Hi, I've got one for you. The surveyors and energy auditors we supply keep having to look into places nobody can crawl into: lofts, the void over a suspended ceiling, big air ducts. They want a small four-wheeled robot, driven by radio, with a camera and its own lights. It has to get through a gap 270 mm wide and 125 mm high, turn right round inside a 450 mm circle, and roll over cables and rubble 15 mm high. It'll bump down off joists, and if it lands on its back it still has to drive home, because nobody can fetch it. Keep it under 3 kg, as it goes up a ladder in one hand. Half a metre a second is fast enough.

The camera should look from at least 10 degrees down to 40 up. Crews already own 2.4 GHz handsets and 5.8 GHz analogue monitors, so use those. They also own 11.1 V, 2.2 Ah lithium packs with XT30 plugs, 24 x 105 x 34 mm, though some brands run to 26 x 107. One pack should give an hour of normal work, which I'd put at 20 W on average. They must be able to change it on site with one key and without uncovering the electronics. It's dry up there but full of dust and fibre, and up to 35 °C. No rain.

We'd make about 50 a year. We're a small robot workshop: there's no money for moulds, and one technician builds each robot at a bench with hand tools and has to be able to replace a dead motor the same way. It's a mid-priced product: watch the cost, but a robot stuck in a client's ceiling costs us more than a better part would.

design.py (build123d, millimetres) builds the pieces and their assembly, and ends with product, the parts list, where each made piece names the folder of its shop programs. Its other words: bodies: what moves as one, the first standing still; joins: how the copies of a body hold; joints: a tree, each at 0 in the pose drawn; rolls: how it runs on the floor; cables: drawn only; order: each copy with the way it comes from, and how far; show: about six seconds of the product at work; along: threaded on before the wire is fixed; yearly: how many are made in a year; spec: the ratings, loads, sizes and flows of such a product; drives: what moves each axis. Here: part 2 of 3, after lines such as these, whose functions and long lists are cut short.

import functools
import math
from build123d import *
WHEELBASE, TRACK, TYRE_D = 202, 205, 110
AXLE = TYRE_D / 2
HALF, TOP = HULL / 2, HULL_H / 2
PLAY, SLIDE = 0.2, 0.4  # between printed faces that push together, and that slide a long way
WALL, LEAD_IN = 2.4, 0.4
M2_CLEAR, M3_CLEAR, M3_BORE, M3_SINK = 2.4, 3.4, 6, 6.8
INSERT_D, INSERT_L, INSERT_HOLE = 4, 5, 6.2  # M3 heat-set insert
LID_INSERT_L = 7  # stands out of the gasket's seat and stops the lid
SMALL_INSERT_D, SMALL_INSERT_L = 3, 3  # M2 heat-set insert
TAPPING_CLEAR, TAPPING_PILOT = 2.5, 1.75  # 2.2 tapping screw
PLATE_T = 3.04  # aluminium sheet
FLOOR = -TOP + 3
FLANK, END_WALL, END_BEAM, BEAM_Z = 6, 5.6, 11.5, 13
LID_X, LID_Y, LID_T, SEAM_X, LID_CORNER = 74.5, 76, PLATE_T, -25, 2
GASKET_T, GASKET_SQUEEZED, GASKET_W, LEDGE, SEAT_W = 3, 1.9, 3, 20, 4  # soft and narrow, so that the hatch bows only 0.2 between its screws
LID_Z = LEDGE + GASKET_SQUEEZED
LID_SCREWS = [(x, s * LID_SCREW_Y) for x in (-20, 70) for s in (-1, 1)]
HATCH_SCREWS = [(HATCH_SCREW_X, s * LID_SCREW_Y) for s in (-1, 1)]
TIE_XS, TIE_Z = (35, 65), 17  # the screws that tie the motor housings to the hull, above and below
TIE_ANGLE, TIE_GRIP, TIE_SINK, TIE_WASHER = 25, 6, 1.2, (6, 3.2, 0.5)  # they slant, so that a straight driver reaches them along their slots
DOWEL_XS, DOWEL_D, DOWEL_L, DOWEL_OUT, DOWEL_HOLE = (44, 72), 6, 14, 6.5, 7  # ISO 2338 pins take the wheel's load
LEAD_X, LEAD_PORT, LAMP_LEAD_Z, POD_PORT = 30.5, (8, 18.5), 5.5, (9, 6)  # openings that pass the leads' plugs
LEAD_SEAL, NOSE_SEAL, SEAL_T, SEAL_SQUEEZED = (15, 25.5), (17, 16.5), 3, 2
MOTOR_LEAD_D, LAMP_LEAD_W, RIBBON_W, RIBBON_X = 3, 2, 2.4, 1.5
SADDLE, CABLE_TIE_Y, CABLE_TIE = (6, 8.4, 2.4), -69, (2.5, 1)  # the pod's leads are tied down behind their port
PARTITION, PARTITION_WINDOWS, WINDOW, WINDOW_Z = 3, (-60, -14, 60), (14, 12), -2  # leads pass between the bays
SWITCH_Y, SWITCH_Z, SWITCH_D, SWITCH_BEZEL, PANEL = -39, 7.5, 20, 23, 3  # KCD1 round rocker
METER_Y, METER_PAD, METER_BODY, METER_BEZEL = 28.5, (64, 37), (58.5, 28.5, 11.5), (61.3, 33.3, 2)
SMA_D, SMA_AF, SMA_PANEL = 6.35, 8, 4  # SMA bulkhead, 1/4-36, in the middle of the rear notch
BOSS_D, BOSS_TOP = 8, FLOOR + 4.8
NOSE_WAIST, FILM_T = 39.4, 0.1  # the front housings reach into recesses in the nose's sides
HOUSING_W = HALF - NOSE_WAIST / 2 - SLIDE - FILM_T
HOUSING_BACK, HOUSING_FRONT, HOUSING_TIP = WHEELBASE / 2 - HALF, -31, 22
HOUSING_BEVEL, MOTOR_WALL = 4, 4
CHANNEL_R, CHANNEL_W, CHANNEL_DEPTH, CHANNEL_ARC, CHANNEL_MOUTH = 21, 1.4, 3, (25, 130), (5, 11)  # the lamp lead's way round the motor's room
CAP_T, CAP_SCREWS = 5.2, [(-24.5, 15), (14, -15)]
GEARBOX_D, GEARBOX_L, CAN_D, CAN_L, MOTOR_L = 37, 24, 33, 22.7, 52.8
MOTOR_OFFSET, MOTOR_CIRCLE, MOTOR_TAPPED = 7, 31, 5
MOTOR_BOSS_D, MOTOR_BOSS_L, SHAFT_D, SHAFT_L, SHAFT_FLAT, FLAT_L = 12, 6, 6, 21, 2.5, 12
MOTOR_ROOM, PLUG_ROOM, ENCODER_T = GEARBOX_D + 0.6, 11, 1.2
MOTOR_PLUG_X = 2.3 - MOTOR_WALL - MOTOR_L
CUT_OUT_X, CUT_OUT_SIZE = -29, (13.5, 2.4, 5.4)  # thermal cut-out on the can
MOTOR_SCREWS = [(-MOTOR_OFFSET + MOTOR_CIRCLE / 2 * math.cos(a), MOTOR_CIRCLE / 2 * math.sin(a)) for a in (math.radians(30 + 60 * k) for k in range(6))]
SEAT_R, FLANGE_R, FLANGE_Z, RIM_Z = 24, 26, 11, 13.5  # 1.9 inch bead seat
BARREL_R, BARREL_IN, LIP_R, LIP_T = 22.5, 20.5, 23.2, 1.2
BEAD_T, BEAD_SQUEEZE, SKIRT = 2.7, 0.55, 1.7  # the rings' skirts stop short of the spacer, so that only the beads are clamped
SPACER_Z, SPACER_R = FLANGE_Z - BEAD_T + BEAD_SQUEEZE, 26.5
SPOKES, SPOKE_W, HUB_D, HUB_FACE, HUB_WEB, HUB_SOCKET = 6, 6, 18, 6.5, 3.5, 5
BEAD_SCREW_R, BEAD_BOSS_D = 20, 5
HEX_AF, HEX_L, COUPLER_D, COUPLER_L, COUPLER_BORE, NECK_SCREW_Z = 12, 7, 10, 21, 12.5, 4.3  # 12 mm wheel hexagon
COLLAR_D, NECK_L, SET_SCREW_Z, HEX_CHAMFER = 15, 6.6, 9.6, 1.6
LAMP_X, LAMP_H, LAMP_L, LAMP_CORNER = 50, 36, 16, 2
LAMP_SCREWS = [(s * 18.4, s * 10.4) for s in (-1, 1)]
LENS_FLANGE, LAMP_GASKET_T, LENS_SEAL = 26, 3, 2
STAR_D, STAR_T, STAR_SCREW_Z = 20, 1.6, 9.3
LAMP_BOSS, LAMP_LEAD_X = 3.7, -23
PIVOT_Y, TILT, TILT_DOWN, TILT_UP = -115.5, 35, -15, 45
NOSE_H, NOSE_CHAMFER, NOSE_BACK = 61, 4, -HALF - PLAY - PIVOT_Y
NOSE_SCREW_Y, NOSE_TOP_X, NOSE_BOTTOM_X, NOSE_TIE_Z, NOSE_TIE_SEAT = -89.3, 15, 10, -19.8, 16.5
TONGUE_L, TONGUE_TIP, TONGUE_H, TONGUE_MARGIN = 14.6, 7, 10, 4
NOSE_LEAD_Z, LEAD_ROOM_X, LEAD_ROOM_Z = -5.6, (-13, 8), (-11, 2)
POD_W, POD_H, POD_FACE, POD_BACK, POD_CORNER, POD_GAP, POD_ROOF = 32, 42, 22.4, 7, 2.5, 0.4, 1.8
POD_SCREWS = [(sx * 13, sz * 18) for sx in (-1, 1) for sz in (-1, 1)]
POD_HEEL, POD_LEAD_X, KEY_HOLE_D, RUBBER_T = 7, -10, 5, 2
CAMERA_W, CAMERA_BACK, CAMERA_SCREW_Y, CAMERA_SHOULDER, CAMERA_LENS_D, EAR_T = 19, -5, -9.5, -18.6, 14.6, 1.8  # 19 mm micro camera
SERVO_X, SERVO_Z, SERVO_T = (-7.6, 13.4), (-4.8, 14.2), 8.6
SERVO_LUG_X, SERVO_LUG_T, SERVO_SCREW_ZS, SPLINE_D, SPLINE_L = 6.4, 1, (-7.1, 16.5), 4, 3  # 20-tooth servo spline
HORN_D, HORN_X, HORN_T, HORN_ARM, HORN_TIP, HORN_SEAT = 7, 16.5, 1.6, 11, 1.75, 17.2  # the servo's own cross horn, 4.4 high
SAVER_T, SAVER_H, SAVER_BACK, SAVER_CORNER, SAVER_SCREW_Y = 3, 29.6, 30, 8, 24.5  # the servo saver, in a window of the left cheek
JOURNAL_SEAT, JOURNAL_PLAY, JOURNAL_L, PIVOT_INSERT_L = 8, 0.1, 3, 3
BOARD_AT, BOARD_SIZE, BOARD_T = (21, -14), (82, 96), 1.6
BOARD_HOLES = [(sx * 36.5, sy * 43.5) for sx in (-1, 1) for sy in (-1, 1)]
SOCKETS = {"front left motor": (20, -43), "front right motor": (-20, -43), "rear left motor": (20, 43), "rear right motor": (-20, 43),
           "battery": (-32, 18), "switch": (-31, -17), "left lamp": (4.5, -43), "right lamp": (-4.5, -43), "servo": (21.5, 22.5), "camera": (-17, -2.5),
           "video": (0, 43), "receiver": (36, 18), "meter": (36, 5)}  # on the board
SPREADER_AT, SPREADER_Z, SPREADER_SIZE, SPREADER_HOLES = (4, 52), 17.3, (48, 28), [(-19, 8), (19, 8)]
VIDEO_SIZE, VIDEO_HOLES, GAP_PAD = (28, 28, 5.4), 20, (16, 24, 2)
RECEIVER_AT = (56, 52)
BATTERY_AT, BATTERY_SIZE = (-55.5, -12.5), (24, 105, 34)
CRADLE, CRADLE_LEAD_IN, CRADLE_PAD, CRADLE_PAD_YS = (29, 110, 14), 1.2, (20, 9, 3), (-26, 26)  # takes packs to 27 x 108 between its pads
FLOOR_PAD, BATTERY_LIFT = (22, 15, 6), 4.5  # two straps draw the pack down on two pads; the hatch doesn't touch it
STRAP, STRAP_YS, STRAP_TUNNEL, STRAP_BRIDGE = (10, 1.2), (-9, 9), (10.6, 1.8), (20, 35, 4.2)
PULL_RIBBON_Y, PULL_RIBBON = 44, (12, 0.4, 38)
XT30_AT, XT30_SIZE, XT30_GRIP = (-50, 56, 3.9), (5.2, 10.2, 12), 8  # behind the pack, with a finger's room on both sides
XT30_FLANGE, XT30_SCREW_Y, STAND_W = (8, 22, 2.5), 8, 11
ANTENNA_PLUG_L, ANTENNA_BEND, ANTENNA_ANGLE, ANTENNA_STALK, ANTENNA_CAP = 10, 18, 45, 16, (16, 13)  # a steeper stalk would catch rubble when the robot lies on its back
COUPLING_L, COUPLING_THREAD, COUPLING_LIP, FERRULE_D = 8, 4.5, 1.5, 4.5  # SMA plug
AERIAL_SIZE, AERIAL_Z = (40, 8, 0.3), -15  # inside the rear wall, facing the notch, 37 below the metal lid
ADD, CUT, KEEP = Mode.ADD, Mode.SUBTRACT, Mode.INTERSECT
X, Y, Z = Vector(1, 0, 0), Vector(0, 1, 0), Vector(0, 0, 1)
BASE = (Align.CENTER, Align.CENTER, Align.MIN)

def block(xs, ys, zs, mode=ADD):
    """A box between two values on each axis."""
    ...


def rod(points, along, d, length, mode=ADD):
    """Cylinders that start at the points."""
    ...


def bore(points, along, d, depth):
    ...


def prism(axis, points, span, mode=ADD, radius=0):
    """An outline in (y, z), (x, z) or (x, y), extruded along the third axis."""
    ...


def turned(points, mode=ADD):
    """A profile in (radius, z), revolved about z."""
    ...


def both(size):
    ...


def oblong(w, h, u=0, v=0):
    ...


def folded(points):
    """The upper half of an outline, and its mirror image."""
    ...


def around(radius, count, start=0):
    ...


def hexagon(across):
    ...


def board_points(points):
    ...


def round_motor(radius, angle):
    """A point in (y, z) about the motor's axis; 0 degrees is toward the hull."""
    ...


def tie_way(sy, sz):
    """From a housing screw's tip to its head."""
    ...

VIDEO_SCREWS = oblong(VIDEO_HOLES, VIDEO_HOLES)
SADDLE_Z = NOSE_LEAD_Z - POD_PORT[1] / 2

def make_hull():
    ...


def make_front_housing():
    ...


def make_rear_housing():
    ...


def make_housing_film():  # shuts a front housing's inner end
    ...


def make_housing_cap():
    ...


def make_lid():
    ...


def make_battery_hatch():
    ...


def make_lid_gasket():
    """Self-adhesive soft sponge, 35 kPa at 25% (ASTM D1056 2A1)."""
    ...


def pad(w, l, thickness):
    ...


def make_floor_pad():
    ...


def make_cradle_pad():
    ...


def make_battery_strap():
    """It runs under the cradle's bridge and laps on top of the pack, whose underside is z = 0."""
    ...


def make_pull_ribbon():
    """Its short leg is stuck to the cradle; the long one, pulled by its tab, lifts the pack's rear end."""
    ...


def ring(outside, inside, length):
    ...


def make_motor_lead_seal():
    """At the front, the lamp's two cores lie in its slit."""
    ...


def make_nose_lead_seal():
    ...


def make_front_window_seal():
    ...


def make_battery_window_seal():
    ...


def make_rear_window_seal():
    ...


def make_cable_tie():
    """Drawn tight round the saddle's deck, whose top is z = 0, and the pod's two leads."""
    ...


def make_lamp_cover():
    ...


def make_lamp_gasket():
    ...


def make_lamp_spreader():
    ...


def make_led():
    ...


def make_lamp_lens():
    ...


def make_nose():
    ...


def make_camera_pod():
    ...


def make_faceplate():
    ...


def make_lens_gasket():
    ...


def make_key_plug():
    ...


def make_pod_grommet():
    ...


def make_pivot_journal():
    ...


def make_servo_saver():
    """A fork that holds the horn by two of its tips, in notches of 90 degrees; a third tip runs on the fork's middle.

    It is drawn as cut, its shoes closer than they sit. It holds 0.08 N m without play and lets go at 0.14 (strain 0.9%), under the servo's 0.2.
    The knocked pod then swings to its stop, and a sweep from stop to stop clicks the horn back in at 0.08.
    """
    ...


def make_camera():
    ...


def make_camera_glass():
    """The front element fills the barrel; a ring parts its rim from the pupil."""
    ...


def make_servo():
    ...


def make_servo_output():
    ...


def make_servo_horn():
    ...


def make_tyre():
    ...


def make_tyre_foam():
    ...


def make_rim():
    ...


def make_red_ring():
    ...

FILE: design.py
def make_back_ring():
    with BuildPart() as back:
        turned([(BARREL_IN, -RIM_Z), (FLANGE_R - 0.5, -RIM_Z), (FLANGE_R, 0.5 - RIM_Z), (FLANGE_R, -FLANGE_Z), (SEAT_R, -FLANGE_Z), (SEAT_R, SKIRT - FLANGE_Z), (BARREL_R + PLAY, SKIRT - FLANGE_Z), (BARREL_R + PLAY, -FLANGE_Z), (BARREL_IN, -FLANGE_Z)])
        screws = [(x, y, -RIM_Z) for x, y in around(BEAD_SCREW_R, SPOKES)]
        rod(screws, Z, BEAD_BOSS_D, RIM_Z - FLANGE_Z)
        bore(screws, Z, TAPPING_CLEAR, RIM_Z - FLANGE_Z)
    return back.part


def make_bead_spacer():
    hole = BARREL_R + PLAY
    with BuildPart() as spacer:
        turned(folded([(hole, SPACER_Z - 0.5), (hole + 0.5, SPACER_Z), (SPACER_R, SPACER_Z), (SPACER_R, SPACER_Z - 2), (hole + 1.6, SPACER_Z - 3.5)]))
    return spacer.part


def make_wheel_coupler():
    r, collar = COUPLER_D / 2, COLLAR_D / 2
    with BuildPart() as coupler:
        turned([(SHAFT_D / 2 + 0.4, 0), (r - 0.4, 0), (r, 0.4), (r, NECK_L), (collar, NECK_L), (collar, COUPLER_L - HEX_CHAMFER), (collar - HEX_CHAMFER, COUPLER_L),
                (2, COUPLER_L), (2, COUPLER_BORE + 0.6), (SHAFT_D / 2, COUPLER_BORE), (SHAFT_D / 2, 0.4)])
        with BuildSketch(Plane.XY.offset(COUPLER_L)):
            Circle(COLLAR_D)
            Polygon(*hexagon(HEX_AF), align=None, mode=CUT)
        extrude(amount=-HEX_L, mode=CUT)
        # Two set screws on the shaft's flat; the one in the collar has the thread to carry the torque
        bore([(0, 0, NECK_SCREW_Z)], -Y, 3, r)
        bore([(0, 0, SET_SCREW_Z)], -Y, 4, collar)
    return coupler.part


def make_gearmotor():
    """In a motor housing's frame, like its encoder and plug."""
    face = (-MOTOR_WALL, -MOTOR_OFFSET, 0)
    with BuildPart() as motor:
        rod([face], -X, GEARBOX_D, GEARBOX_L)
        chamfer(motor.edges().filter_by(GeomType.CIRCLE), 0.5)
        rod([face], -X, CAN_D, GEARBOX_L + CAN_L)
        rod([(-MOTOR_WALL, 0, 0)], X, MOTOR_BOSS_D, MOTOR_BOSS_L)
        bore([(MOTOR_BOSS_L - MOTOR_WALL, 0, 0)], -X, SHAFT_D + 0.02, GEARBOX_L - 4)
        bore([(-MOTOR_WALL, y, z) for y, z in MOTOR_SCREWS], -X, 3, MOTOR_TAPPED)
    return motor.part


def make_motor_encoder():
    x, end = -MOTOR_WALL - GEARBOX_L - CAN_L, -MOTOR_WALL - MOTOR_L
    with BuildPart() as encoder:
        rod([(x, -MOTOR_OFFSET, 0)], -X, CAN_D, ENCODER_T)
        rod([(x, -MOTOR_OFFSET, 0)], -X, 14, x - end - 1)  # magnet disc
        block((x - ENCODER_T, end), (1, 7), both(7))  # JST PH socket, 6 ways
        block((x - ENCODER_T - 0.6, end + 0.6), (2, 7), both(6.4), CUT)
    return encoder.part


def make_thermal_cut_out():
    """Bedded on the motor's can in thermal glue; it opens the winding's circuit."""
    length, thick, width = CUT_OUT_SIZE
    with BuildPart() as switch:
        block((CUT_OUT_X - length, CUT_OUT_X), (0, CAN_D / 2 - MOTOR_OFFSET + thick), both(width / 2))
        bore([(0, -MOTOR_OFFSET, 0)], -X, CAN_D, HOUSING_W)
    return switch.part


def make_motor_plug():
    x, end = -MOTOR_WALL - GEARBOX_L - CAN_L, -MOTOR_WALL - MOTOR_L
    with BuildPart() as plug:
        block((x - ENCODER_T - 0.6, end + 0.6), (2, 7), both(6.42))
        block((x - ENCODER_T - 0.2, end + 0.2), (7, 9), both(6.9))
    return plug.part


def make_motor_shaft():
    """On a wheel's axis, z = 0 at the gearbox's face."""
    with BuildPart() as shaft:
        rod([(0, 0, SHAFT_L)], -Z, SHAFT_D - 0.02, SHAFT_L + GEARBOX_L - MOTOR_BOSS_L - 4.05)
        chamfer(shaft.edges().sort_by(Axis.Z)[-1], 0.4)
        block(both(SHAFT_D), (-SHAFT_D, -SHAFT_FLAT), (SHAFT_L - FLAT_L, SHAFT_L), CUT)
    return shaft.part


# ---- Electrics

def make_controller_board():
    with BuildPart() as board:
        prism("z", oblong(*BOARD_SIZE), (0, BOARD_T), radius=3)
        bore([(x, y, 0) for x, y in BOARD_HOLES], Z, 3.2, BOARD_T)
    return board.part


def make_video_spreader():
    with BuildPart() as plate:
        prism("z", oblong(*SPREADER_SIZE), (0, PLATE_T), radius=3)
        with Locations(*((x, y, PLATE_T) for x, y in SPREADER_HOLES)):
            CounterSinkHole(M3_CLEAR / 2, M3_SINK / 2, counter_sink_angle=90)  # ISO 10642 M3
        bore([(x, y, 0) for x, y in VIDEO_SCREWS], Z, 2, PLATE_T)
    return plate.part


def make_video_transmitter():
    w, l, h = VIDEO_SIZE
    with BuildPart() as radio:
        prism("z", oblong(w, l), (0, h), radius=2)
        for x in (-5, -2.5, 0, 2.5, 5):
            block((x - 0.6, x + 0.6), (-8, 8), (h - 1.5, h), CUT)
        rod([(0, l / 2 - 3, h)], Z, 3.5, 2)  # MMCX socket
        bore([(x, y, 0) for x, y in VIDEO_SCREWS], Z, 2.2, h)
    return radio.part


def make_receiver():
    with BuildPart() as receiver:
        prism("z", oblong(12, 19), (0, 4), radius=1)
        rod([(0, 6, 4)], Z, 3.5, 2)  # MMCX socket
    return receiver.part


def make_battery():
    with BuildPart() as pack:
        Box(*BATTERY_SIZE, align=BASE)
        fillet(pack.edges(), 2)
    return pack.part


def make_battery_socket():
    """Its mouth is z = 0."""
    t, w, l = XT30_SIZE
    with BuildPart() as socket:
        prism("z", oblong(t, w), (-l, 0))
        prism("z", oblong(*XT30_FLANGE[:2]), (-XT30_FLANGE[2], 0), radius=2)
        bore([(0, y, 0) for y in both(XT30_SCREW_Y)], -Z, M2_CLEAR, XT30_FLANGE[2])
        prism("z", xt30_key(), (-6, 0), CUT)
    return socket.part


def make_battery_plug():
    with BuildPart() as plug:
        prism("z", oblong(*XT30_SIZE[:2]), (0, XT30_GRIP))
        prism("z", xt30_key(0.02), (-6, 0))
    return plug.part


def xt30_key(grip=0):
    y = 4.4 + grip
    return [(-1.9, -y), (1.9, -y), (1.9, 3.2), (0.7, y), (-0.7, y), (-1.9, 3.2)]


def make_main_switch():
    """The panel's face is z = 0."""
    r = SWITCH_D / 2
    with BuildPart() as switch:
        turned([(0, -16), (r - 0.1, -16), (r - 0.1, 0), (SWITCH_BEZEL / 2, 0), (SWITCH_BEZEL / 2, 1.2), (SWITCH_BEZEL / 2 - 1, 2), (9, 2), (9, 0.5), (0, 0.5)])
        with BuildPart(mode=Mode.PRIVATE) as rocker:
            Cylinder(8.6, 7, align=BASE)
            prism("y", [(-9, 0), (9, 0), (9, 2.4), (0, 3), (-9, 5.6)], both(9), KEEP)
        add(rocker.part)
        block(both(1), (0, r + 0.7), (-PANEL, 0))  # key against turning
        for s in (-1, 1):
            prism("y", [(s * (r - 1), -PANEL), (s * (r + 0.6), -PANEL), (s * (r - 1), -11)], both(1.5))  # barb
            block((s * 3.6, s * 4.4), both(2.4), (-23, -16))  # 4.8 tab
    return switch.part


def make_battery_meter():
    """The panel's face is z = 0."""
    w, h, depth = METER_BODY
    with BuildPart() as meter:
        prism("z", oblong(*METER_BEZEL[:2]), (0, METER_BEZEL[2]), radius=1.5)
        chamfer(meter.faces().sort_by(Axis.Z)[-1].edges(), 0.7)
        prism("z", oblong(w, h), (-depth, 0))
        prism("z", meter_window(), (0.6, METER_BEZEL[2]), CUT)
        bore([(-w / 2 + 1.5, 5, METER_BEZEL[2])], -Z, 2.4, 0.8)
        for s in (-1, 1):
            prism("y", [(s * (w / 2 - 0.5), -PANEL), (s * (w / 2 + 0.7), -PANEL), (s * (w / 2 - 0.5), -9)], both(4))  # barb
    return meter.part


def meter_window():
    return oblong(47, 11.5, 0, 6.5)


def make_meter_display():
    with BuildPart() as display:
        prism("z", meter_window(), (0.6, 1.2))
    return display.part


def make_antenna_socket():
    """The floor of its pocket is z = 0."""
    with BuildPart() as socket:
        prism("z", hexagon(SMA_AF), (-2, 0))
        rod([(0, 0, -2)], -Z, 4, 5)
        rod([(0, 0, 0)], Z, SMA_D, 11)
    return socket.part


def make_antenna_nut():
    return nut(SMA_D, SMA_AF, 2)


ANTENNA_WAY = Vector(0, math.cos(math.radians(ANTENNA_ANGLE)), math.sin(math.radians(ANTENNA_ANGLE)))
ANTENNA_KNEE = Vector(0, ANTENNA_PLUG_L + ANTENNA_BEND * ANTENNA_WAY.Z, ANTENNA_BEND * (1 - ANTENNA_WAY.Y))
ANTENNA_END = ANTENNA_KNEE + ANTENNA_WAY * ANTENNA_STALK


def make_antenna():
    with BuildPart() as antenna:
        rod([(0, COUPLING_THREAD, 0)], Y, SMA_D - PLAY, COUPLING_L - COUPLING_THREAD - COUPLING_LIP)  # the plug's collar
        rod([(0, COUPLING_THREAD, 0)], Y, FERRULE_D, ANTENNA_PLUG_L - COUPLING_THREAD)
        with BuildLine() as path:
            TangentArc((0, ANTENNA_PLUG_L, 0), ANTENNA_KNEE, tangent=Y)
            Line(ANTENNA_KNEE, ANTENNA_END)
        with BuildSketch(Plane((0, ANTENNA_PLUG_L, 0), z_dir=Y)):
            Circle(1.8)
        sweep(path=path.wire())
    return antenna.part


def make_coupling_nut():
    """It turns on the antenna's plug, so that the bent stalk stands still as it is tightened."""
    with BuildPart() as coupling:
        prism("y", hexagon(SMA_AF), (0, COUPLING_L))
        bore([(0, 0, 0)], Y, SMA_D, COUPLING_L - COUPLING_LIP)
        bore([(0, 0, 0)], Y, FERRULE_D + 0.1, COUPLING_L)
    return coupling.part


def make_antenna_cap():
    d, h = ANTENNA_CAP
    with BuildPart() as cap:
        turned([(0, 0), (3, 0), (3.6, 3), (d / 2, 4), (d / 2, 4 + h), (0, 4 + h)])
        fillet(cap.edges().sort_by(Axis.Z)[-1], 2.5)
        fillet(cap.edges().filter_by(GeomType.CIRCLE).group_by(SortBy.RADIUS)[-1].sort_by(Axis.Z)[0], 1.2)
    return cap.part


def make_control_aerial():
    """A flat dipole; its adhesive back is z = 0."""
    w, h, t = AERIAL_SIZE
    with BuildPart() as aerial:
        prism("z", oblong(w, h), (0, t), radius=1)
        prism("z", oblong(6, 3), (t, 2), radius=1)  # the pigtail's soldered end
    return aerial.part


# ---- Standard parts

def cap_screw(d, length):
    """ISO 4762."""
    head, key = {2: (3.8, 1.5), 3: (5.5, 2.5), 4: (7, 3)}[d]
    with BuildPart() as screw:
        Cylinder(head / 2, d, align=BASE)
        chamfer(screw.edges().sort_by(Axis.Z)[-1], d / 10)
        rod([(0, 0, 0)], -Z, d, length)
        prism("z", hexagon(key), (0.45 * d, d), CUT)
    return screw.part


def low_head_screw(length):
    """DIN 7984 M3: it takes the countersunk screws' 2 mm key."""
    with BuildPart() as screw:
        turned([(0, -length), (1.5, -length), (1.5, 0), (2.75, 0), (2.75, 1.7), (2.45, 2), (0, 2)])
        prism("z", hexagon(2), (0.5, 2), CUT)
    return screw.part


def countersunk_screw(length):
    """ISO 10642 M3."""
    with BuildPart() as screw:
        turned([(0, -length), (1.5, -length), (1.5, -1.86), (3.36, 0), (0, 0)])
        prism("z", hexagon(2), (-1.3, 0), CUT)
    return screw.part


def tapping_screw(length):
    """Pan head, 2.2."""
    with BuildPart() as screw:
        turned([(0, -length), (0.2, -length), (1.1, 1.76 - length), (1.1, 0), (2.1, 0), (2.1, 1.06), (1.4, 1.83), (0, 1.83)])
        for size in ((2, 0.5), (0.5, 2)):
            prism("z", oblong(*size), (0.85, 2), CUT)
    return screw.part


def set_screw(d, length):
    """ISO 4026."""
    with BuildPart() as screw:
        turned([(0, -length), (0.39 * d, -length), (d / 2, 0.12 * d - length), (d / 2, 0), (0, 0)])
        prism("z", hexagon(d / 2), (-0.4 * d, 0), CUT)
    return screw.part


def nut(d, across, height):
    with BuildPart() as part:
        prism("z", hexagon(across), (0, height))
        Hole(d / 2)
    return part.part


def dowel(d, length):
    """ISO 2338."""
    with BuildPart() as pin:
        Cylinder(d / 2, length, align=BASE)
        chamfer(pin.edges().filter_by(GeomType.CIRCLE), d / 10)
    return pin.part


def insert(d, length):
    with BuildPart() as part:
        rod([(0, 0, 0)], -Z, d + 1, length)
        Hole(d / 2)
    return part.part


# ---- Places

def facing(point, way, across=None):
    """A place whose z axis points that way."""
    return Plane(point, x_dir=across, z_dir=way).location


BODY = Pos(0, 0, AXLE)
WHEELS = {"front left": (1, -1), "front right": (-1, -1), "rear left": (1, 1), "rear right": (-1, 1)}
CORNERS = [BODY * Pos(sx * HALF, sy * WHEELBASE / 2) * Rot(180 * (sy > 0), 0, 0) * Rot(0, 180 * (sx < 0), 0) for sx, sy in WHEELS.values()]
HUBS = [corner * Pos(TRACK / 2 - HALF) * Rot(0, 90, 0) for corner in CORNERS]
COUPLER_Z = HUB_FACE - HUB_WEB - COUPLER_L
LAMPS = [corner * Pos(LAMP_X - HALF, HOUSING_FRONT) for corner in CORNERS[:2]]
BEAMS = [lamp * facing((0, 0, 0), -Y, X) for lamp in LAMPS]
CAPS = [corner * Pos(-HOUSING_W) for corner in CORNERS[2:]]
NOSE = BODY * Pos(0, PIVOT_Y)
POD = NOSE * Rot(-TILT, 0, 0)
LIDS = BODY * Pos(0, 0, LID_Z)
BOARD = BODY * Pos(*BOARD_AT, BOSS_TOP)
SPREADER = BODY * Pos(*SPREADER_AT, SPREADER_Z)
VIDEO = SPREADER * Rot(180, 0, 0)
BATTERY = BODY * Pos(*BATTERY_AT, FLOOR + BATTERY_LIFT)
CRADLE_WALLS = [BODY * Pos(*BATTERY_AT, FLOOR + CRADLE[2] / 2) * wall for wall in (
    *(facing((s * CRADLE[0] / 2, y, 0), -s * X, Y) for s in (-1, 1) for y in CRADLE_PAD_YS), *(facing((0, s * CRADLE[1] / 2, 0), -s * Y, X) for s in (-1, 1)))]
XT30 = BODY * Pos(*XT30_AT)
METER = BODY * facing((HALF, METER_Y, 0), X, Y)
BULKHEAD = BODY * facing((0, HALF - SMA_PANEL, 0), Y, X)
ANTENNA = BODY * Pos(0, HALF - SMA_PANEL + 6.5)
SAVER = NOSE * facing((POD_W / 2 + POD_GAP, 0, 0), X, Y)
TIES = [BODY * facing((sx * x, sy * HALF, sz * TIE_Z), tie_way(sy, sz), X) for sx, sy in WHEELS.values() for sz in (1, -1) for x in TIE_XS]
DOWELS = [BODY * facing((sx * x, sy * (HALF + DOWEL_OUT), 0), -sy * Y) for sx, sy in WHEELS.values() for x in DOWEL_XS]
PORTS = [corner * facing((LEAD_X - HALF, HOUSING_BACK + SEAL_SQUEEZED - SEAL_T, 0), Y, -X) for corner in CORNERS]
JOURNAL = POD * facing((-POD_W / 2, 0, 0), -X)
NOSE_SCREWS = [(x, NOSE_SCREW_Y, s) for s, half in ((1, NOSE_TOP_X), (-1, NOSE_BOTTOM_X)) for x in both(half)]

if __name__ == "__main__":
    front_housing, rear_housing, housing_cap, lamp_cover = make_front_housing(), make_rear_housing(), make_housing_cap(), make_lamp_cover()
    gearmotor, encoder, motor_plug, shaft = make_gearmotor(), make_motor_encoder(), make_motor_plug(), make_motor_shaft()
    film, motor_seal, key_plug, strap = make_housing_film(), make_motor_lead_seal(), make_key_plug(), make_battery_strap()
    tyre, foam, rim, red_ring, back_ring, spacer, coupler = make_tyre(), make_tyre_foam(), make_rim(), make_red_ring(), make_back_ring(), make_bead_spacer(), make_wheel_coupler()
    spreader, led, lens, lamp_gasket = make_lamp_spreader(), make_led(), make_lamp_lens(), make_lamp_gasket()
    m2x4, m2x6, m2x8, m3x6, m3x8, m3x10, m3x12, m3x20, m4x10 = (cap_screw(*size) for size in ((2, 4), (2, 6), (2, 8), (3, 6), (3, 8), (3, 10), (3, 12), (3, 20), (4, 10)))
    sunk, long_sunk, tapping, long_tapping = countersunk_screw(8), countersunk_screw(10), tapping_screw(6.5), tapping_screw(9.5)
    grub, small_grub, small_washer, washer, pin = set_screw(4, 5), set_screw(3, 2.5), ring(*TIE_WASHER), ring(9, 4.3, 0.8), dowel(DOWEL_D, DOWEL_L)
    cut_out, cradle_pad, floor_pad = make_thermal_cut_out(), make_cradle_pad(), make_floor_pad()
    lid_insert, m3_insert, m2_insert = insert(3, LID_INSERT_L), insert(3, INSERT_L), insert(2, SMALL_INSERT_L)
    assembly = Compound(children=[
        BODY * make_hull(),  # Hull-1
        *[LIDS * Pos(x, y) * lid_insert for x, y in LID_SCREWS + HATCH_SCREWS],  # Lid insert
        *[BODY * Pos(x, y, BOSS_TOP) * m3_insert for x, y in board_points(BOARD_HOLES)],  # Hull insert
        *[SPREADER * Pos(x, y) * m3_insert for x, y in SPREADER_HOLES],  # Hull insert
        *[BODY * facing((x, y, s * TOP), s * Z) * m3_insert for x, y, s in NOSE_SCREWS],  # Hull insert
        BODY * facing((0, -HALF - TONGUE_L, NOSE_TIE_Z), -Y) * m3_insert,  # Hull insert
        BODY * Pos(0, CABLE_TIE_Y, SADDLE_Z) * make_cable_tie(),  # Cable tie-1
        BODY * Pos(0, 0, LEDGE) * make_lid_gasket(),  # Lid gasket-1
        LIDS * make_lid(),  # Lid-1
        LIDS * make_battery_hatch(),  # Battery hatch-1
        *[LIDS * Pos(x, y, LID_T) * sunk for x, y in LID_SCREWS + HATCH_SCREWS[:1]],  # Lid screw
        LIDS * Pos(*HATCH_SCREWS[1], LID_T) * low_head_screw(8),  # Hatch screw-1
        *[corner * front_housing for corner in CORNERS[:2]],  # Front motor housing
        *[corner * rear_housing for corner in CORNERS[2:]],  # Rear motor housing
        *[tie * Pos(0, 0, TIE_GRIP + TIE_WASHER[2]) * m3x12 for tie in TIES],  # Housing screw, nylon patch
        *[tie * Pos(0, 0, TIE_GRIP) * small_washer for tie in TIES],  # Housing washer
        *[tie * Pos(0, 0, -TIE_SINK) * m3_insert for tie in TIES],  # Housing insert
        *[place * pin for place in DOWELS],  # Housing dowel
        *[corner * facing((-HOUSING_W - FILM_T, 0, 0), X, Y) * film for corner in CORNERS[:2]],  # Housing film
        *[port * motor_seal for port in PORTS],  # Motor lead seal
        BODY * facing((0, SEAL_SQUEEZED - PLAY - HALF, NOSE_LEAD_Z), -Y, X) * make_nose_lead_seal(),  # Nose lead seal-1
        BODY * Pos(SEAM_X, PARTITION_WINDOWS[0]) * make_front_window_seal(),  # Front window seal-1
        BODY * Pos(SEAM_X, PARTITION_WINDOWS[1]) * make_battery_window_seal(),  # Battery window seal-1
        BODY * Pos(SEAM_X, PARTITION_WINDOWS[2]) * make_rear_window_seal(),  # Rear window seal-1
        *[cap * housing_cap for cap in CAPS],  # Housing cap
        *[cap * facing((0, y, z), -X) * m3_insert for cap in CAPS for y, z in CAP_SCREWS],  # Cap insert
        *[cap * facing((-CAP_T, y, z), -X) * long_sunk for cap in CAPS for y, z in CAP_SCREWS],  # Cap screw
        *[corner * gearmotor for corner in CORNERS],  # Gearmotor
        *[corner * encoder for corner in CORNERS],  # Motor encoder
        *[corner * motor_plug for corner in CORNERS],  # Motor plug
        *[corner * cut_out for corner in CORNERS],  # Thermal cut-out
        *[corner * facing((0, y, z), X) * m3x8 for corner in CORNERS for y, z in MOTOR_SCREWS],  # Motor screw, nylon patch
        *[hub * Pos(0, 0, HALF - MOTOR_WALL - TRACK / 2) * shaft for hub in HUBS],  # Motor shaft
        *[hub * Pos(0, 0, COUPLER_Z) * coupler for hub in HUBS],  # Wheel coupler
        *[hub * facing((0, -COLLAR_D / 2, COUPLER_Z + SET_SCREW_Z), -Y) * grub for hub in HUBS],  # Set screw, thread lock
        *[hub * facing((0, -COUPLER_D / 2, COUPLER_Z + NECK_SCREW_Z), -Y) * small_grub for hub in HUBS],  # Small set screw, thread lock
        *[hub * rim for hub in HUBS],  # Rim
        *[hub * red_ring for hub in HUBS],  # Red ring

        *[hub * spacer for hub in HUBS],  # Bead spacer
        *[hub * back_ring for hub in HUBS],  # Back ring
        *[hub * facing((x, y, -RIM_Z), -Z) * long_tapping for hub in HUBS for x, y in around(BEAD_SCREW_R, SPOKES)],  # Bead screw
        *[hub * tyre for hub in HUBS],  # Tyre
        *[hub * foam for hub in HUBS],  # Tyre foam
        *[hub * Pos(0, 0, HUB_FACE) * washer for hub in HUBS],  # Wheel washer
        *[hub * Pos(0, 0, HUB_FACE + 0.8) * m4x10 for hub in HUBS],  # Wheel screw, thread lock
        *[lamp * lamp_cover for lamp in LAMPS],  # Lamp cover
        *[beam * Pos(x, y) * m3_insert for beam in BEAMS for x, y in LAMP_SCREWS],  # Lamp insert
        *[beam * Pos(x, y, LAMP_L) * m3x20 for beam in BEAMS for x, y in LAMP_SCREWS],  # Lamp screw
        *[beam * spreader for beam in BEAMS],  # Lamp heat spreader
        *[beam * Pos(0, 0, PLATE_T) * led for beam in BEAMS],  # LED
        *[beam * Pos(0, y) * m2_insert for beam in BEAMS for y in both(STAR_SCREW_Z)],  # LED insert
        *[beam * Pos(0, y, PLATE_T + STAR_T) * m2x8 for beam in BEAMS for y in both(STAR_SCREW_Z)],  # LED screw
        *[beam * Pos(0, 0, PLATE_T + STAR_T) * lens for beam in BEAMS],  # Lamp lens
        *[beam * Pos(0, 0, LAMP_L - WALL - (LENS_SEAL + LAMP_GASKET_T) / 2) * lamp_gasket for beam in BEAMS],  # Lamp gasket
        NOSE * make_nose(),  # Nose-1
        *[BODY * facing((x, y, s * NOSE_H / 2), s * Z) * m3x10 for x, y, s in NOSE_SCREWS],  # Nose screw
        NOSE * facing((0, NOSE_TIE_SEAT, NOSE_TIE_Z), -Y) * m3x10,  # Nose screw
        SAVER * make_servo_saver(),  # Servo saver-1
        SAVER * Pos(SAVER_SCREW_Y, 0) * m3_insert,  # Saver insert-1
        SAVER * Pos(SAVER_SCREW_Y, 0, SAVER_T) * sunk,  # Saver screw, nylon patch-1
        NOSE * make_servo_horn(),  # Servo horn-1
        NOSE * make_servo_output(),  # Servo output-1
        NOSE * facing((HORN_SEAT, 0, 0), X) * m2x4,  # Horn screw, nylon patch-1
        POD * make_camera_pod(),  # Camera pod-1
        JOURNAL * insert(3, PIVOT_INSERT_L),  # Pivot insert-1
        JOURNAL * make_pivot_journal(),  # Pivot journal-1
        JOURNAL * Pos(0, 0, JOURNAL_L) * countersunk_screw(6),  # Pivot screw, nylon patch-1
        *[POD * facing((0.2 - POD_W / 2, 0, z), X) * key_plug for z in SERVO_SCREW_ZS],  # Key hole plug
        POD * facing((POD_LEAD_X, POD_BACK - 0.2, 0), -Y, Z) * make_pod_grommet(),  # Pod grommet-1
        POD * make_servo(),  # Tilt servo-1
        *[POD * facing((SERVO_LUG_X, 0, z), -X) * tapping for z in SERVO_SCREW_ZS],  # Servo screw
        POD * make_faceplate(),  # Faceplate-1
        *[POD * facing((x, -POD_FACE, z), -Y) * m2x6 for x, z in POD_SCREWS],  # Faceplate screw
        *[POD * facing((x, WALL - POD_FACE, z), -Y) * m2_insert for x, z in POD_SCREWS],  # Pod insert
        POD * make_camera(),  # Camera-1
        POD * facing((0, 0.4 - POD_FACE, 0), -Y) * make_camera_glass(),  # Camera glass-1
        POD * facing((0, WALL - POD_FACE, 0), Y) * make_lens_gasket(),  # Lens gasket-1
        *[POD * facing((s * (CAMERA_W / 2 + EAR_T), CAMERA_SCREW_Y, 0), s * X) * m2x4 for s in (-1, 1)],  # Camera screw
        BOARD * make_controller_board(),  # Controller board-1
        *[BOARD * Pos(x, y, BOARD_T) * m3x6 for x, y in BOARD_HOLES],  # Board screw
        SPREADER * make_video_spreader(),  # Video heat spreader-1
        *[SPREADER * Pos(x, y, PLATE_T) * sunk for x, y in SPREADER_HOLES],  # Spreader screw
        SPREADER * Pos(0, 0, PLATE_T) * pad(*GAP_PAD),  # Thermal pad-1
        VIDEO * make_video_transmitter(),  # Video transmitter-1
        *[VIDEO * Pos(x, y, VIDEO_SIZE[2]) * m2x8 for x, y in VIDEO_SCREWS],  # Transmitter screw
        BODY * Pos(*RECEIVER_AT, FLOOR) * make_receiver(),  # Receiver-1
        *[BODY * Pos(*BATTERY_AT, FLOOR) * Pos(0, y) * floor_pad for y in CRADLE_PAD_YS],  # Floor pad
        *[wall * cradle_pad for wall in CRADLE_WALLS],  # Cradle pad
        BATTERY * Pos(0, PULL_RIBBON_Y) * make_pull_ribbon(),  # Pull ribbon-1
        BATTERY * make_battery(),  # Battery-1
        *[BATTERY * Pos(0, y) * strap for y in STRAP_YS],  # Battery strap
        XT30 * make_battery_socket(),  # Battery socket-1
        *[XT30 * Pos(0, y, -XT30_FLANGE[2]) * m2_insert for y in both(XT30_SCREW_Y)],  # Socket insert
        *[XT30 * Pos(0, y) * m2x6 for y in both(XT30_SCREW_Y)],  # Socket screw
        XT30 * make_battery_plug(),  # Battery plug-1
        BODY * facing((HALF, SWITCH_Y, SWITCH_Z), X, Y) * make_main_switch(),  # Main switch-1
        METER * make_battery_meter(),  # Battery meter-1
        METER * make_meter_display(),  # Meter display-1
        BODY * facing((0, HALF - END_WALL, AERIAL_Z), -Y, X) * make_control_aerial(),  # Control aerial-1
        BULKHEAD * make_antenna_socket(),  # Antenna socket-1
        BULKHEAD * Pos(0, 0, SMA_PANEL) * make_antenna_nut(),  # Antenna nut-1
        ANTENNA * make_coupling_nut(),  # Coupling nut-1
        ANTENNA * make_antenna(),  # Antenna-1
        ANTENNA * facing(ANTENNA_END, ANTENNA_WAY) * make_antenna_cap(),  # Antenna cap-1
    ])


# ---- Product

def at(place, point=(0, 0, 0)):
    return [round(v, 2) for v in (place * Pos(*point)).position]


def way(place, direction):
    return [round(v, 4) for v in (place * Pos(*direction)).position - place.position]


def copy_names(name, count, k=0):
    """The copies of a piece that belong to its k-th set."""
    return [f"{name}-{k * count + n + 1}" for n in range(count)]


def put(names, direction=None, travel=30):
    step = {"put": [names] if isinstance(names, str) else names}
    return step if direction is None else {**step, "from": list(direction), "travel": travel}


def made(folder, material, finish):
    return {"folder": folder, "material": material, "finish": finish}


def bought(name, material, finish, grams, *threads):
    return {"bought": name, "material": material, "finish": finish, "grams": grams, **({"threads": list(threads)} if threads else {})}


def screw(name, finish="stainless steel"):
    return {"bought": name, "finish": finish}


def thread(d, start, end, male=False):
    return {"male": male, "d": d, "pitch": {2: 0.4, 3: 0.5, 4: 0.7, SMA_D: 0.706}[d], "from": list(start), "to": list(end)}


BLACK = "#26262a plastic"
GEARMOTOR = "JGB37-520 DC gear motor 12 V 90:1 110 rpm, 3.2 A at stall, with Hall encoder and suppression capacitors"
SERVO = "sub-micro servo 5 V 0.2 N m, metal gears, with potentiometer"
CAMERA = "micro video camera 19 x 19, 5 V 0.6 W, 150 degree lens"
TYRE = "1.9 inch crawler tyre 110 x 37 with foam insert"
METER_UNIT = "LCD battery capacity meter 12 V 0.01 W, snap-in 58.5 x 28.5"
ANTENNA_UNIT = "5.8 GHz circular antenna with SMA plug"

pieces = {
    **{name: made(name.lower().replace(" ", "_"), "PETG", BLACK) for name in ("Hull", "Lamp cover", "Nose", "Camera pod", "Faceplate")},
    **{name: made(name.lower().replace(" ", "_"), "ASA", BLACK) for name in ("Front motor housing", "Rear motor housing", "Housing cap")},
    "Lid": made("lid", "aluminium 5052-H32", "#4a4c52 anodised aluminium"),
    "Battery hatch": made("battery_hatch", "aluminium 5052-H32", "#4a4c52 anodised aluminium"),
    **{name: made(name.lower().replace(" ", "_"), "foam", "black foam") for name in ("Lid gasket", "Floor pad", "Cradle pad", "Lens gasket", "Lamp gasket", "Motor lead seal", "Nose lead seal",
                                                                                                     "Front window seal", "Battery window seal", "Rear window seal")},
    **{name: made(name.lower().replace(" ", "_"), "rubber EPDM", "black rubber") for name in ("Pod grommet", "Key hole plug")},
    "Housing film": made("housing_film", "PET", "black plastic"),
    **{name: made(name.lower().replace(" ", "_"), "PA12", "black plastic") for name in ("Rim", "Back ring", "Bead spacer")},
    "Red ring": made("red_ring", "aluminium 6061-T6", "#c4201c anodised aluminium"),
    "Wheel coupler": {**made("wheel_coupler", "brass C360", "brass"), "threads": [
        thread(4, (0, 0, COUPLER_L), (0, 0, COUPLER_BORE + 0.6)),
        *(thread(d, (0, -outside / 2, z), (0, -SHAFT_FLAT, z)) for d, outside, z in ((3, COUPLER_D, NECK_SCREW_Z), (4, COLLAR_D, SET_SCREW_Z)))]},
    "Servo saver": made("servo_saver", "acetal (POM)", "black plastic"),
    "Pivot journal": made("pivot_journal", "brass C360", "brass"),
    "Lamp heat spreader": made("lamp_heat_spreader", "aluminium 5052-H32", "aluminium"),
    "Video heat spreader": made("video_heat_spreader", "aluminium 5052-H32", "aluminium"),
    "Controller board": made("controller_board", "FR4", "green plastic"),
    "Tyre": bought(TYRE, "rubber", "#2b2a28 rubber", 82),
    "Tyre foam": bought(TYRE, "foam", "grey foam", 5),
    "Gearmotor": bought(GEARMOTOR, "steel", "zinc steel", 146, *(thread(3, (-MOTOR_WALL, y, z), (-MOTOR_WALL - MOTOR_TAPPED, y, z)) for y, z in MOTOR_SCREWS)),
    "Motor encoder": bought(GEARMOTOR, "FR4", "green plastic", 6),
    "Motor shaft": bought(GEARMOTOR, "steel", "steel", 8),
    "Motor plug": bought("JST PH plug, 6 ways, 2 A", "PA6", "white plastic", 0.4),
    "Thermal cut-out": bought("bimetal thermal cut-out 85 C, normally closed, 12 V 3 A", "PBT-GF30", "white plastic", 0.8),
    "Tilt servo": bought(SERVO, "PA6", "#203c8c plastic", 5.5),
    "Servo output": bought(SERVO, "brass", "brass", 0.6, thread(2, (SERVO_X[1] + SPLINE_L, 0, 0), (SERVO_X[1] + SPLINE_L - 5, 0, 0))),
    "Servo horn": bought("servo horn, four arms, 22 across, 20-tooth spline", "PA6-GF30", "white plastic", 0.4),
    "Camera": bought(CAMERA, "ABS", "#3a3d44 plastic", 7.5, *(thread(2, (s * CAMERA_W / 2, CAMERA_SCREW_Y, 0), (s * (CAMERA_W / 2 - 3), CAMERA_SCREW_Y, 0)) for s in (-1, 1))),
    "Camera glass": bought(CAMERA, "glass", "#0c0e16 plastic", 0.2),
    "LED": bought("white power LED 3.1 V 1 W on 20 mm star board", "aluminium", "#f0e2a0 plastic", 1.6),
    "Lamp lens": bought("fluted, frosted LED collimator lens 21 mm", "acrylic", "#dcd8c8 plastic", 3.8),
    "Thermal pad": bought("silicone thermal gap pad 16 x 24 x 2, 3 W/mK", "silicone", "#9aa4b0 rubber", 2),
    "Video transmitter": bought("5.8 GHz video transmitter 7-24 V 1.5 W in a finned case", "aluminium", "#303034 paint", 10),
    "Receiver": bought("2.4 GHz radio control receiver 5 V 0.3 W, serial output, MMCX antenna socket", "FR4", "black plastic", 1.5),
    "Battery": bought("lithium battery pack 3S 11.1 V 2.2 Ah with protection board and thermistor", "PVC", "#2456a8 plastic", 175),
    "Battery socket": bought("XT30 panel socket with flange, 15 A", "PA6", "yellow plastic", 1.5),
    "Pull ribbon": {**bought("woven pull ribbon 12 x 0.4, one end self-adhesive", "fabric", "red fabric", 0.3), "flexible": True},
    "Battery strap": {**bought("hook-and-loop battery strap 10 x 200", "fabric", "black fabric", 1.3), "flexible": True},
    "Cable tie": {**bought("cable tie 2.5 x 100", "PA6", "black plastic", 0.1), "flexible": True},
    "Battery plug": bought("XT30 plug 15 A", "PA6", "yellow plastic", 1),
    "Main switch": bought("round rocker switch KCD1, 12 V 20 A, snap-in 20 mm", "PA6", "black plastic", 5),
    "Battery meter": bought(METER_UNIT, "ABS", "black plastic", 19),
    "Meter display": bought(METER_UNIT, "glass", "#8a8672 plastic", 1),
    "Antenna socket": bought("SMA bulkhead socket with nut and MMCX pigtail", "brass", "gold", 3.5, thread(SMA_D, (0, 0, 0), (0, 0, 11), True)),
    "Control aerial": bought("2.4 GHz flat dipole antenna 40 x 8, self-adhesive, with MMCX pigtail", "FR4", "black plastic", 1.2),
    "Antenna nut": bought("SMA nut 1/4-36", "brass", "gold", 0.4, thread(SMA_D, (0, 0, 0), (0, 0, 2))),
    "Coupling nut": bought(ANTENNA_UNIT, "brass", "gold", 1.8, thread(SMA_D, (0, 0, 0), (0, COUPLING_THREAD, 0))),
    "Antenna": bought(ANTENNA_UNIT, "brass", "#38383c plastic", 2.7),
    "Antenna cap": bought(ANTENNA_UNIT, "PC", "#e0241c plastic", 3),
    **{name: {"bought": f"INSERT M3x{INSERT_L}"} for name in ("Hull insert", "Housing insert", "Cap insert", "Lamp insert", "Saver insert")},
    "Pivot insert": {"bought": f"INSERT M3x{PIVOT_INSERT_L}"},
    "Lid insert": {"bought": f"INSERT M3x{LID_INSERT_L}"},
    **{name: {"bought": f"INSERT M2x{SMALL_INSERT_L}"} for name in ("LED insert", "Pod insert", "Socket insert")},
    # Liquid thread lock would crack PETG and ASA: screws that shake or turn in the printed shell have a nylon patch (DIN 267-28)
    **{name: screw("ISO4762 M2x4") for name in ("Camera screw", "Horn screw, nylon patch")},
    **{name: screw("ISO4762 M2x6") for name in ("Faceplate screw", "Socket screw")},
    **{name: screw("ISO4762 M2x8") for name in ("LED screw", "Transmitter screw")},
    "Board screw": screw("ISO4762 M3x6"),
    "Motor screw, nylon patch": screw("ISO4762 M3x8"),
    "Nose screw": screw("ISO4762 M3x10"),
    "Housing screw, nylon patch": screw("ISO4762 M3x12"),
    "Lamp screw": screw("ISO4762 M3x20"),
    "Hatch screw": bought("DIN 7984 low-head socket screw M3x8", "stainless steel 304", "stainless steel", 0.7, thread(3, (0, 0, 0), (0, 0, -8), True)),
    **{name: screw("ISO10642 M3x8") for name in ("Lid screw", "Spreader screw", "Saver screw, nylon patch")},
    "Pivot screw, nylon patch": screw("ISO10642 M3x6"),
    "Cap screw": screw("ISO10642 M3x10", "blackened steel"),
    "Servo screw": screw("TAPPING 2.2x6.5"),
    "Bead screw": screw("TAPPING 2.2x9.5", "blackened steel"),
    "Housing washer": bought("ISO 7092 small washer M3, captive on its screw", "stainless steel 304", "stainless steel", 0.08),
    "Housing dowel": screw(f"ISO2338 {DOWEL_D}x{DOWEL_L}"),
    "Wheel screw, thread lock": screw("ISO4762 M4x10"),
    "Set screw, thread lock": screw("ISO4026 M4x5", "blackened steel"),
    "Small set screw, thread lock": screw("ISO4026 M3x2.5", "blackened steel"),
    "Wheel washer": screw("ISO7089 M4"),
}

HOUSINGS = copy_names("Front motor housing", 2) + copy_names("Rear motor housing", 2)
WINDOW_SEALS = [f"{name} window seal-1" for name in ("Front", "Battery", "Rear")]
WHEEL_PARTS = ["Motor shaft", "Wheel coupler", "Set screw, thread lock", "Small set screw, thread lock", "Rim", "Red ring", "Bead spacer", "Back ring", "Tyre", "Tyre foam", "Wheel washer", "Wheel screw, thread lock"]
# The servo's case turns with the pod; its output stands still, held in the nose by horn and saver
POD_PARTS = ["Camera pod-1", *copy_names("Pod insert", 4), "Pivot insert-1", "Pivot journal-1", "Pivot screw, nylon patch-1", "Pod grommet-1", *copy_names("Key hole plug", 2),
             "Tilt servo-1", *copy_names("Servo screw", 2), "Faceplate-1", *copy_names("Faceplate screw", 4), "Camera-1", "Camera glass-1", "Lens gasket-1", *copy_names("Camera screw", 2)]
UP, DOWN, FRONT, REAR, LEFT, RIGHT = (0, 0, 1), (0, 0, -1), (0, -1, 0), (0, 1, 0), (1, 0, 0), (-1, 0, 0)


def drive_steps(k):
    """One motor housing with all that it carries, built aside and screwed to the hull."""
    corner, n = CORNERS[k], k + 1
    out, inward, ahead = way(corner, LEFT), way(corner, RIGHT), way(corner, FRONT)
    motor = {"group": f"motor {n}", "steps": [put([f"Gearmotor-{n}", f"Motor encoder-{n}", f"Motor shaft-{n}"]), put(f"Thermal cut-out-{n}", way(corner, REAR), 10), put(f"Motor plug-{n}", way(corner, REAR), 10)]}
    steps = [put(HOUSINGS[k])]
    if k < 2:
        steps += [put(copy_names("Lamp insert", 2, k) + copy_names("LED insert", 2, k), ahead, 10)]
    else:
        steps += [put(copy_names("Cap insert", 2, k - 2), inward, 10)]
    steps += [put(f"@motor {n}", inward, 80), put(copy_names("Motor screw, nylon patch", 6, k), out, 12)]
    if k < 2:
        steps += [put(f"Lamp heat spreader-{n}", ahead), put(f"LED-{n}", ahead), put(copy_names("LED screw", 2, k), ahead), put(f"Housing film-{n}", inward, 10)]
    else:
        steps += [put(f"Housing cap-{n - 2}", inward, 10), put(copy_names("Cap screw", 2, k - 2), inward, 12)]
    ties = [put(copy_names(name, 2, pair), way(TIES[2 * pair], UP), 30) for pair in (2 * k, 2 * k + 1) for name in ("Housing washer", "Housing screw, nylon patch")]
    return [motor, {"group": f"drive {n}", "steps": steps}, put(f"Motor lead seal-{n}", ahead, 10), put(f"@drive {n}", ahead), *ties]


def lamp_steps(k):
    """The covers go on after the nose, which then has nothing to jam between."""
    return [*(put(f"{name}-{k + 1}", FRONT) for name in ("Lamp lens", "Lamp gasket", "Lamp cover")), put(copy_names("Lamp screw", 2, k), FRONT)]


def wheel_steps(k):
    hub, n = HUBS[k], k + 1
    out, inward = way(hub, UP), way(hub, DOWN)
    # The tyre is stretched over foam and spacer
    steps = [put(f"Bead spacer-{n}"), put(f"Tyre foam-{n}", out), {"put": [f"Tyre-{n}"], "in_place": "opened"}, put(f"Red ring-{n}", out), put(f"Rim-{n}", out, 40),
             put(f"Back ring-{n}", inward), put(copy_names("Bead screw", SPOKES, k), inward, 15)]
    return [put(f"Wheel coupler-{n}", out), put([f"Set screw, thread lock-{n}", f"Small set screw, thread lock-{n}"], way(hub, FRONT), 8), {"group": f"wheel {n}", "steps": steps}, put(f"@wheel {n}", out, 40),
            put(f"Wheel washer-{n}", out, 20), put(f"Wheel screw, thread lock-{n}", out, 25)]


VIEW = way(POD, FRONT)
# Each lead is laid and plugged as its piece goes in (servo's and camera's plugs first through the pod's port), which the steps leave out
order = [
    put("Hull-1"), put(copy_names("Lid insert", 6) + copy_names("Hull insert", 8) + copy_names("Socket insert", 2), UP, 60), put(["Hull insert-9", "Hull insert-10"], DOWN, 10), put("Hull insert-11", FRONT, 10),
    *(put(copy_names("Housing insert", 2, pair), way(TIES[2 * pair], UP), 12) for pair in range(8)), put(copy_names("Housing dowel", 4), FRONT, 15), put(copy_names("Housing dowel", 4, 1), REAR, 15),
    *({"put": [name], "path": [[0, -30, 0], [0, 0, 50]]} for name in ("Control aerial-1", "Antenna socket-1")), put("Antenna nut-1", REAR, 15),
    *(step for k in range(4) for step in drive_steps(k)),
    {"group": "face", "steps": [put("Faceplate-1"), put("Lens gasket-1", way(POD, REAR), 20), put(["Camera-1", "Camera glass-1"], way(POD, REAR), 20),
                                put("Camera screw-1", RIGHT, 8), put("Camera screw-2", LEFT, 8)]},
    {"group": "pod", "steps": [put("Camera pod-1"), put(copy_names("Pod insert", 4), VIEW, 8), put("Pivot insert-1", RIGHT, 8),
                               {"put": ["Tilt servo-1", "Servo output-1"], "path": [[-SPLINE_L, 0, 0], [30 * v for v in VIEW]]},
                               put(copy_names("Servo screw", 2), RIGHT, 30), put(copy_names("Key hole plug", 2), RIGHT, 5), put("@face", VIEW, 25), put(copy_names("Faceplate screw", 4), VIEW, 12),
                               put("Pod grommet-1", way(POD, REAR), 5)]},
    # The saver drops in freely while the horn stands at 45 degrees, and the horn is then turned until it clicks in
    {"group": "nose", "steps": [put("Nose-1"), put("Saver insert-1", LEFT, 10), put("@pod", FRONT, 50), put("Pivot journal-1", RIGHT, 10), put("Pivot screw, nylon patch-1", RIGHT, 15),
                                put("Servo horn-1", LEFT, 12), put("Horn screw, nylon patch-1", LEFT, 12), put("Servo saver-1", LEFT, 12), put("Saver screw, nylon patch-1", LEFT, 15)]},
    put("Nose lead seal-1", FRONT, 25), put("@nose", FRONT, 80), put("Nose screw-5", FRONT, 45), put(copy_names("Nose screw", 2), UP, 15), put(copy_names("Nose screw", 2, 1), DOWN, 15),
    *lamp_steps(0), *lamp_steps(1), put(["Coupling nut-1", "Antenna-1", "Antenna cap-1"], REAR, 50), {"put": ["Cable tie-1"], "in_place": "tied"},
    put("Controller board-1", UP, 50), put(copy_names("Board screw", 4), UP, 50),
    {"group": "video", "steps": [put("Video heat spreader-1"), put("Video transmitter-1", DOWN, 10), put(copy_names("Transmitter screw", 4), DOWN, 12)]},
    put("@video", UP), put(copy_names("Spreader screw", 2), UP, 15), put("Thermal pad-1", UP, 10),
    put("Receiver-1", UP, 50), put("Main switch-1", LEFT, 30), put(["Battery meter-1", "Meter display-1"], LEFT, 20), put("Battery socket-1", UP, 40), put(copy_names("Socket screw", 2), UP),
    *({"put": [name], "path": [[-10, 0, 0], [-10, 0, 50]]} for name in WINDOW_SEALS),
    *(step for k in range(4) for step in wheel_steps(k)),
    put("Lid gasket-1", UP), put("Lid-1", UP), put(copy_names("Lid screw", 4), UP, 15),
    put(copy_names("Floor pad", 2), UP, 50), put(copy_names("Cradle pad", 6) + ["Pull ribbon-1"], UP, 50), put("Battery-1", UP, 50), {"put": copy_names("Battery strap", 2), "in_place": "threaded"},
    put("Battery plug-1", UP), put("Battery hatch-1", UP), put(["Lid screw-5", "Hatch screw-1"], UP, 15),
]

joins = [
    # The inserts are knurled and melted in, not pressed cold
    *([name, "Hull-1", "press"] for name in copy_names("Hull insert", 11) + copy_names("Lid insert", 6) + copy_names("Housing insert", 16) + copy_names("Socket insert", 2)),
    *([name, HOUSINGS[k], "press"] for k in range(2) for name in copy_names("Lamp insert", 2, k) + copy_names("LED insert", 2, k)),
    *([name, HOUSINGS[k + 2], "press"] for k in range(2) for name in copy_names("Cap insert", 2, k)),
    *([name, "Camera pod-1", "press"] for name in copy_names("Pod insert", 4) + ["Pivot insert-1"]), ["Saver insert-1", "Nose-1", "press"],
    *([name, "Hull-1", "press"] for name in copy_names("Housing dowel", 8)),
    # The plugs hold by their contacts' grip and pull out by hand
    *([f"Motor plug-{n}", f"Motor encoder-{n}", "press"] for n in range(1, 5)), ["Battery plug-1", "Battery socket-1", "press"],
    # Rubber and foam, squeezed into their holes
    *([name, "Camera pod-1", "press"] for name in copy_names("Key hole plug", 2) + ["Pod grommet-1"]), *([name, "Hull-1", "press"] for name in WINDOW_SEALS),
    # Pads, films and the aerial are self-adhesive and the receiver sits on double-sided tape; the adhesive has no thickness
    ["Receiver-1", "Hull-1", "glue"], ["Control aerial-1", "Hull-1", "glue"], ["Thermal pad-1", "Video heat spreader-1", "glue"],
    *([f"Housing film-{k + 1}", HOUSINGS[k], "glue"] for k in range(2)), *([name, "Hull-1", "glue"] for name in copy_names("Floor pad", 2) + copy_names("Cradle pad", 6) + ["Pull ribbon-1"]),
    *([name, other, "tie"] for name in copy_names("Battery strap", 2) for other in ("Hull-1", "Battery-1")), ["Cable tie-1", "Hull-1", "tie"],
    *([f"Thermal cut-out-{n}", f"Gearmotor-{n}", "glue"] for n in range(1, 5)),
    ["Main switch-1", "Hull-1", "snap"], ["Battery meter-1", "Hull-1", "snap"],
    # Glass and display come fixed in their bought units, by a ring and a bezel that aren't drawn
    ["Camera glass-1", "Camera-1", "glue"], ["Meter display-1", "Battery meter-1", "glue"],
]


def lead(d, finish, points, start, end):
    """A cable through points of the hull's frame, leaving the first along start and reaching the last along end."""
    ways = [Vector(start), *((Vector(b) - Vector(a)).normalized() + (Vector(c) - Vector(b)).normalized() for a, b, c in zip(points, points[1:], points[2:])), Vector(end)]
    return {"d": d, "finish": finish, "through": [["frame", at(BODY, p), [round(v, 3) for v in w.normalized()]] for p, w in zip(points, ways)]}


def cores(cable, across, *colours):
    """The single cores of a lead, side by side; across gives that way at some of its points."""
    d, count, sides = round(cable["d"] / len(colours), 1), len(cable["through"]), [None] * len(cable["through"])
    for run in (range(min(across), count), range(min(across), -1, -1)):
        for k in run:
            heading = Vector(cable["through"][k][2]).normalized()
            if k in across:
                side = across[k]
            side = (side - heading * side.dot(heading)).normalized()
            sides[k] = side * d
    return [{"d": d, "finish": f"{colour} rubber", "through": [[body, [round(v, 2) for v in Vector(p) + side * (k - (len(colours) - 1) / 2)], heading] for (body, p, heading), side in zip(cable["through"], sides)]}
            for k, colour in enumerate(colours)]


def socket(name, dx=0, dy=0, above=0):
    """The mouth of a socket on the controller board."""
    (x, y), = board_points([SOCKETS[name]])
    return x + dx, y + dy, BOSS_TOP + BOARD_T + 1 + above


def motor_lead(name, sx, sy):
    plug, mouth = sx * (HALF + MOTOR_PLUG_X), socket(f"{name} motor")
    points = [(plug, sy * (WHEELBASE / 2 - 9), 0), (sx * LEAD_X, sy * (HALF + 1), 0), (sx * LEAD_X, sy * (HALF - END_WALL - 1), 0)]
    if sx < 0:
        points += [(SEAM_X, sy * 61, 0), (mouth[0] - 12, mouth[1] if sy < 0 else mouth[1] + 12, 1)]
    else:
        points += [(mouth[0] - 2, mouth[1] + 12, 1) if sy > 0 else (LEAD_X + 3, -65, -1)]
    cable = lead(MOTOR_LEAD_D, "black rubber", [*points, socket(f"{name} motor", above=4)], (sx * 0.5, -sy, 0), DOWN)
    cable["through"].append(["frame", at(BODY, mouth), list(DOWN)])
    return cable


def from_housing(k, points):
    """Points of a motor housing's frame, in the hull's."""
    return [at(BODY.inverse() * CORNERS[k], p) for p in points]


def cut_out_lead(k):
    """Its two cores join the winding's circuit at the motor's plug."""
    x, y = CUT_OUT_X - CUT_OUT_SIZE[0], CAN_D / 2 - MOTOR_OFFSET + CUT_OUT_SIZE[1] / 2
    points = from_housing(k, [(x, y, -1), (x - 5, y + 1.5, -2.5), (MOTOR_PLUG_X + 3, y + 2.5, -5), (MOTOR_PLUG_X, 9, -5.5)])
    return cores(lead(1.6, "white rubber", points, way(CORNERS[k], RIGHT), way(CORNERS[k], FRONT)), {0: Z}, "white", "white")


def lamp_lead(name, k):
    """From the LED, along its channel round the motor's room and through the port, to the board."""
    sx, led, channel, port = 1 - 2 * k, LAMP_X - HALF, CHANNEL_DEPTH / 2 - HOUSING_W, LEAD_X - HALF
    points = from_housing(k, [(led - 9, HOUSING_FRONT - PLATE_T - STAR_T, 0), (led - 15, HOUSING_FRONT - 9, 2), (led + LAMP_LEAD_X + 1, HOUSING_FRONT - 5, 5.5), (led + LAMP_LEAD_X - 0.5, HOUSING_FRONT + 0.5, 8),
                              *((channel, *round_motor(CHANNEL_R, a)) for a in range(CHANNEL_ARC[1], CHANNEL_ARC[0], -14)),
                              (channel + 1.5, 13.8, 7.5), (port - 2.5, 17, 5.8), (port, HOUSING_BACK - 1, LAMP_LEAD_Z), (port, HOUSING_BACK + END_WALL + 1, LAMP_LEAD_Z)])
    points += [(-LEAD_X + 0.5, -67, -5), (SEAM_X, -62, -4), (-2, -63, 9), socket(name, -5, -2, 22)] if sx < 0 else [(LEAD_X - 2, -64, 5)]
    return cores(lead(LAMP_LEAD_W, "red rubber", [*points, socket(name, above=10), socket(name)], (-sx, -1, 0), DOWN), {7: X, 14: Z}, "red", "black")


def pod_lead(name, sx, start, signal):
    """It leaves the pod level with the tilt axis and lies in an S in the nose, 35 long or more where the way straight across is 33 at most; behind the seal it is tied down."""
    x, core, tied = sx * RIBBON_X, sx * RIBBON_W / 6, SADDLE_Z + RIBBON_W / 2
    held = [(POD_LEAD_X + core - 1, -HALF - 13, NOSE_LEAD_Z + 1), (x, -HALF - PLAY, NOSE_LEAD_Z), (x, SEAL_SQUEEZED - HALF, NOSE_LEAD_Z), (core, CABLE_TIE_Y, tied)]
    cable = lead(RIBBON_W, "red rubber", [held[-1], (4 + sx * 2, -55, 1), socket(name, -1, -8, 21), socket(name, above=10), socket(name)], REAR, DOWN)
    cable["through"][:1] = [["frame", at(BODY, p), list(REAR)] for p in held]
    cable["through"][:0] = [["camera pod", at(POD, p), way(POD, w)] for p, w in (start, *(((POD_LEAD_X + core, y, 0), REAR) for y in (POD_BACK - WALL - 1, POD_BACK)))]
    return cores(cable, {0: Vector(way(POD, UP))}, signal, "red", "black")


def battery_leads(s, finish):
    x, y, top, foot = XT30_AT[0], XT30_AT[1] + s * 2.5, XT30_AT[2] + XT30_GRIP, XT30_AT[2] - XT30_SIZE[2]
    start, end, window = BATTERY_AT[0] - 8.5, BATTERY_AT[1] + BATTERY_SIZE[1] / 2, PARTITION_WINDOWS[1] + s * 2
    return [lead(2.2, finish, [(start, end, -2 - s * 1.5), (start - 1, y - 3, top - 2), ((start + x) / 2, y - 0.5, top + 7.5), (x, y, top)], REAR, DOWN),
            lead(2.2, finish, [(x, y, foot), (x + 9.5, y - 1, foot - 9.5 - s), (-33 + s * 1.3, 42, -17), (-33 + s * 1.3, 2, -11), (SEAM_X, window, -1), (-14 - s * 2.5, window + 4, 7),
                               socket("battery", -s * 2.5, -4, 21), socket("battery", -s * 2.5, above=13), socket("battery", -s * 2.5)], DOWN, DOWN)]
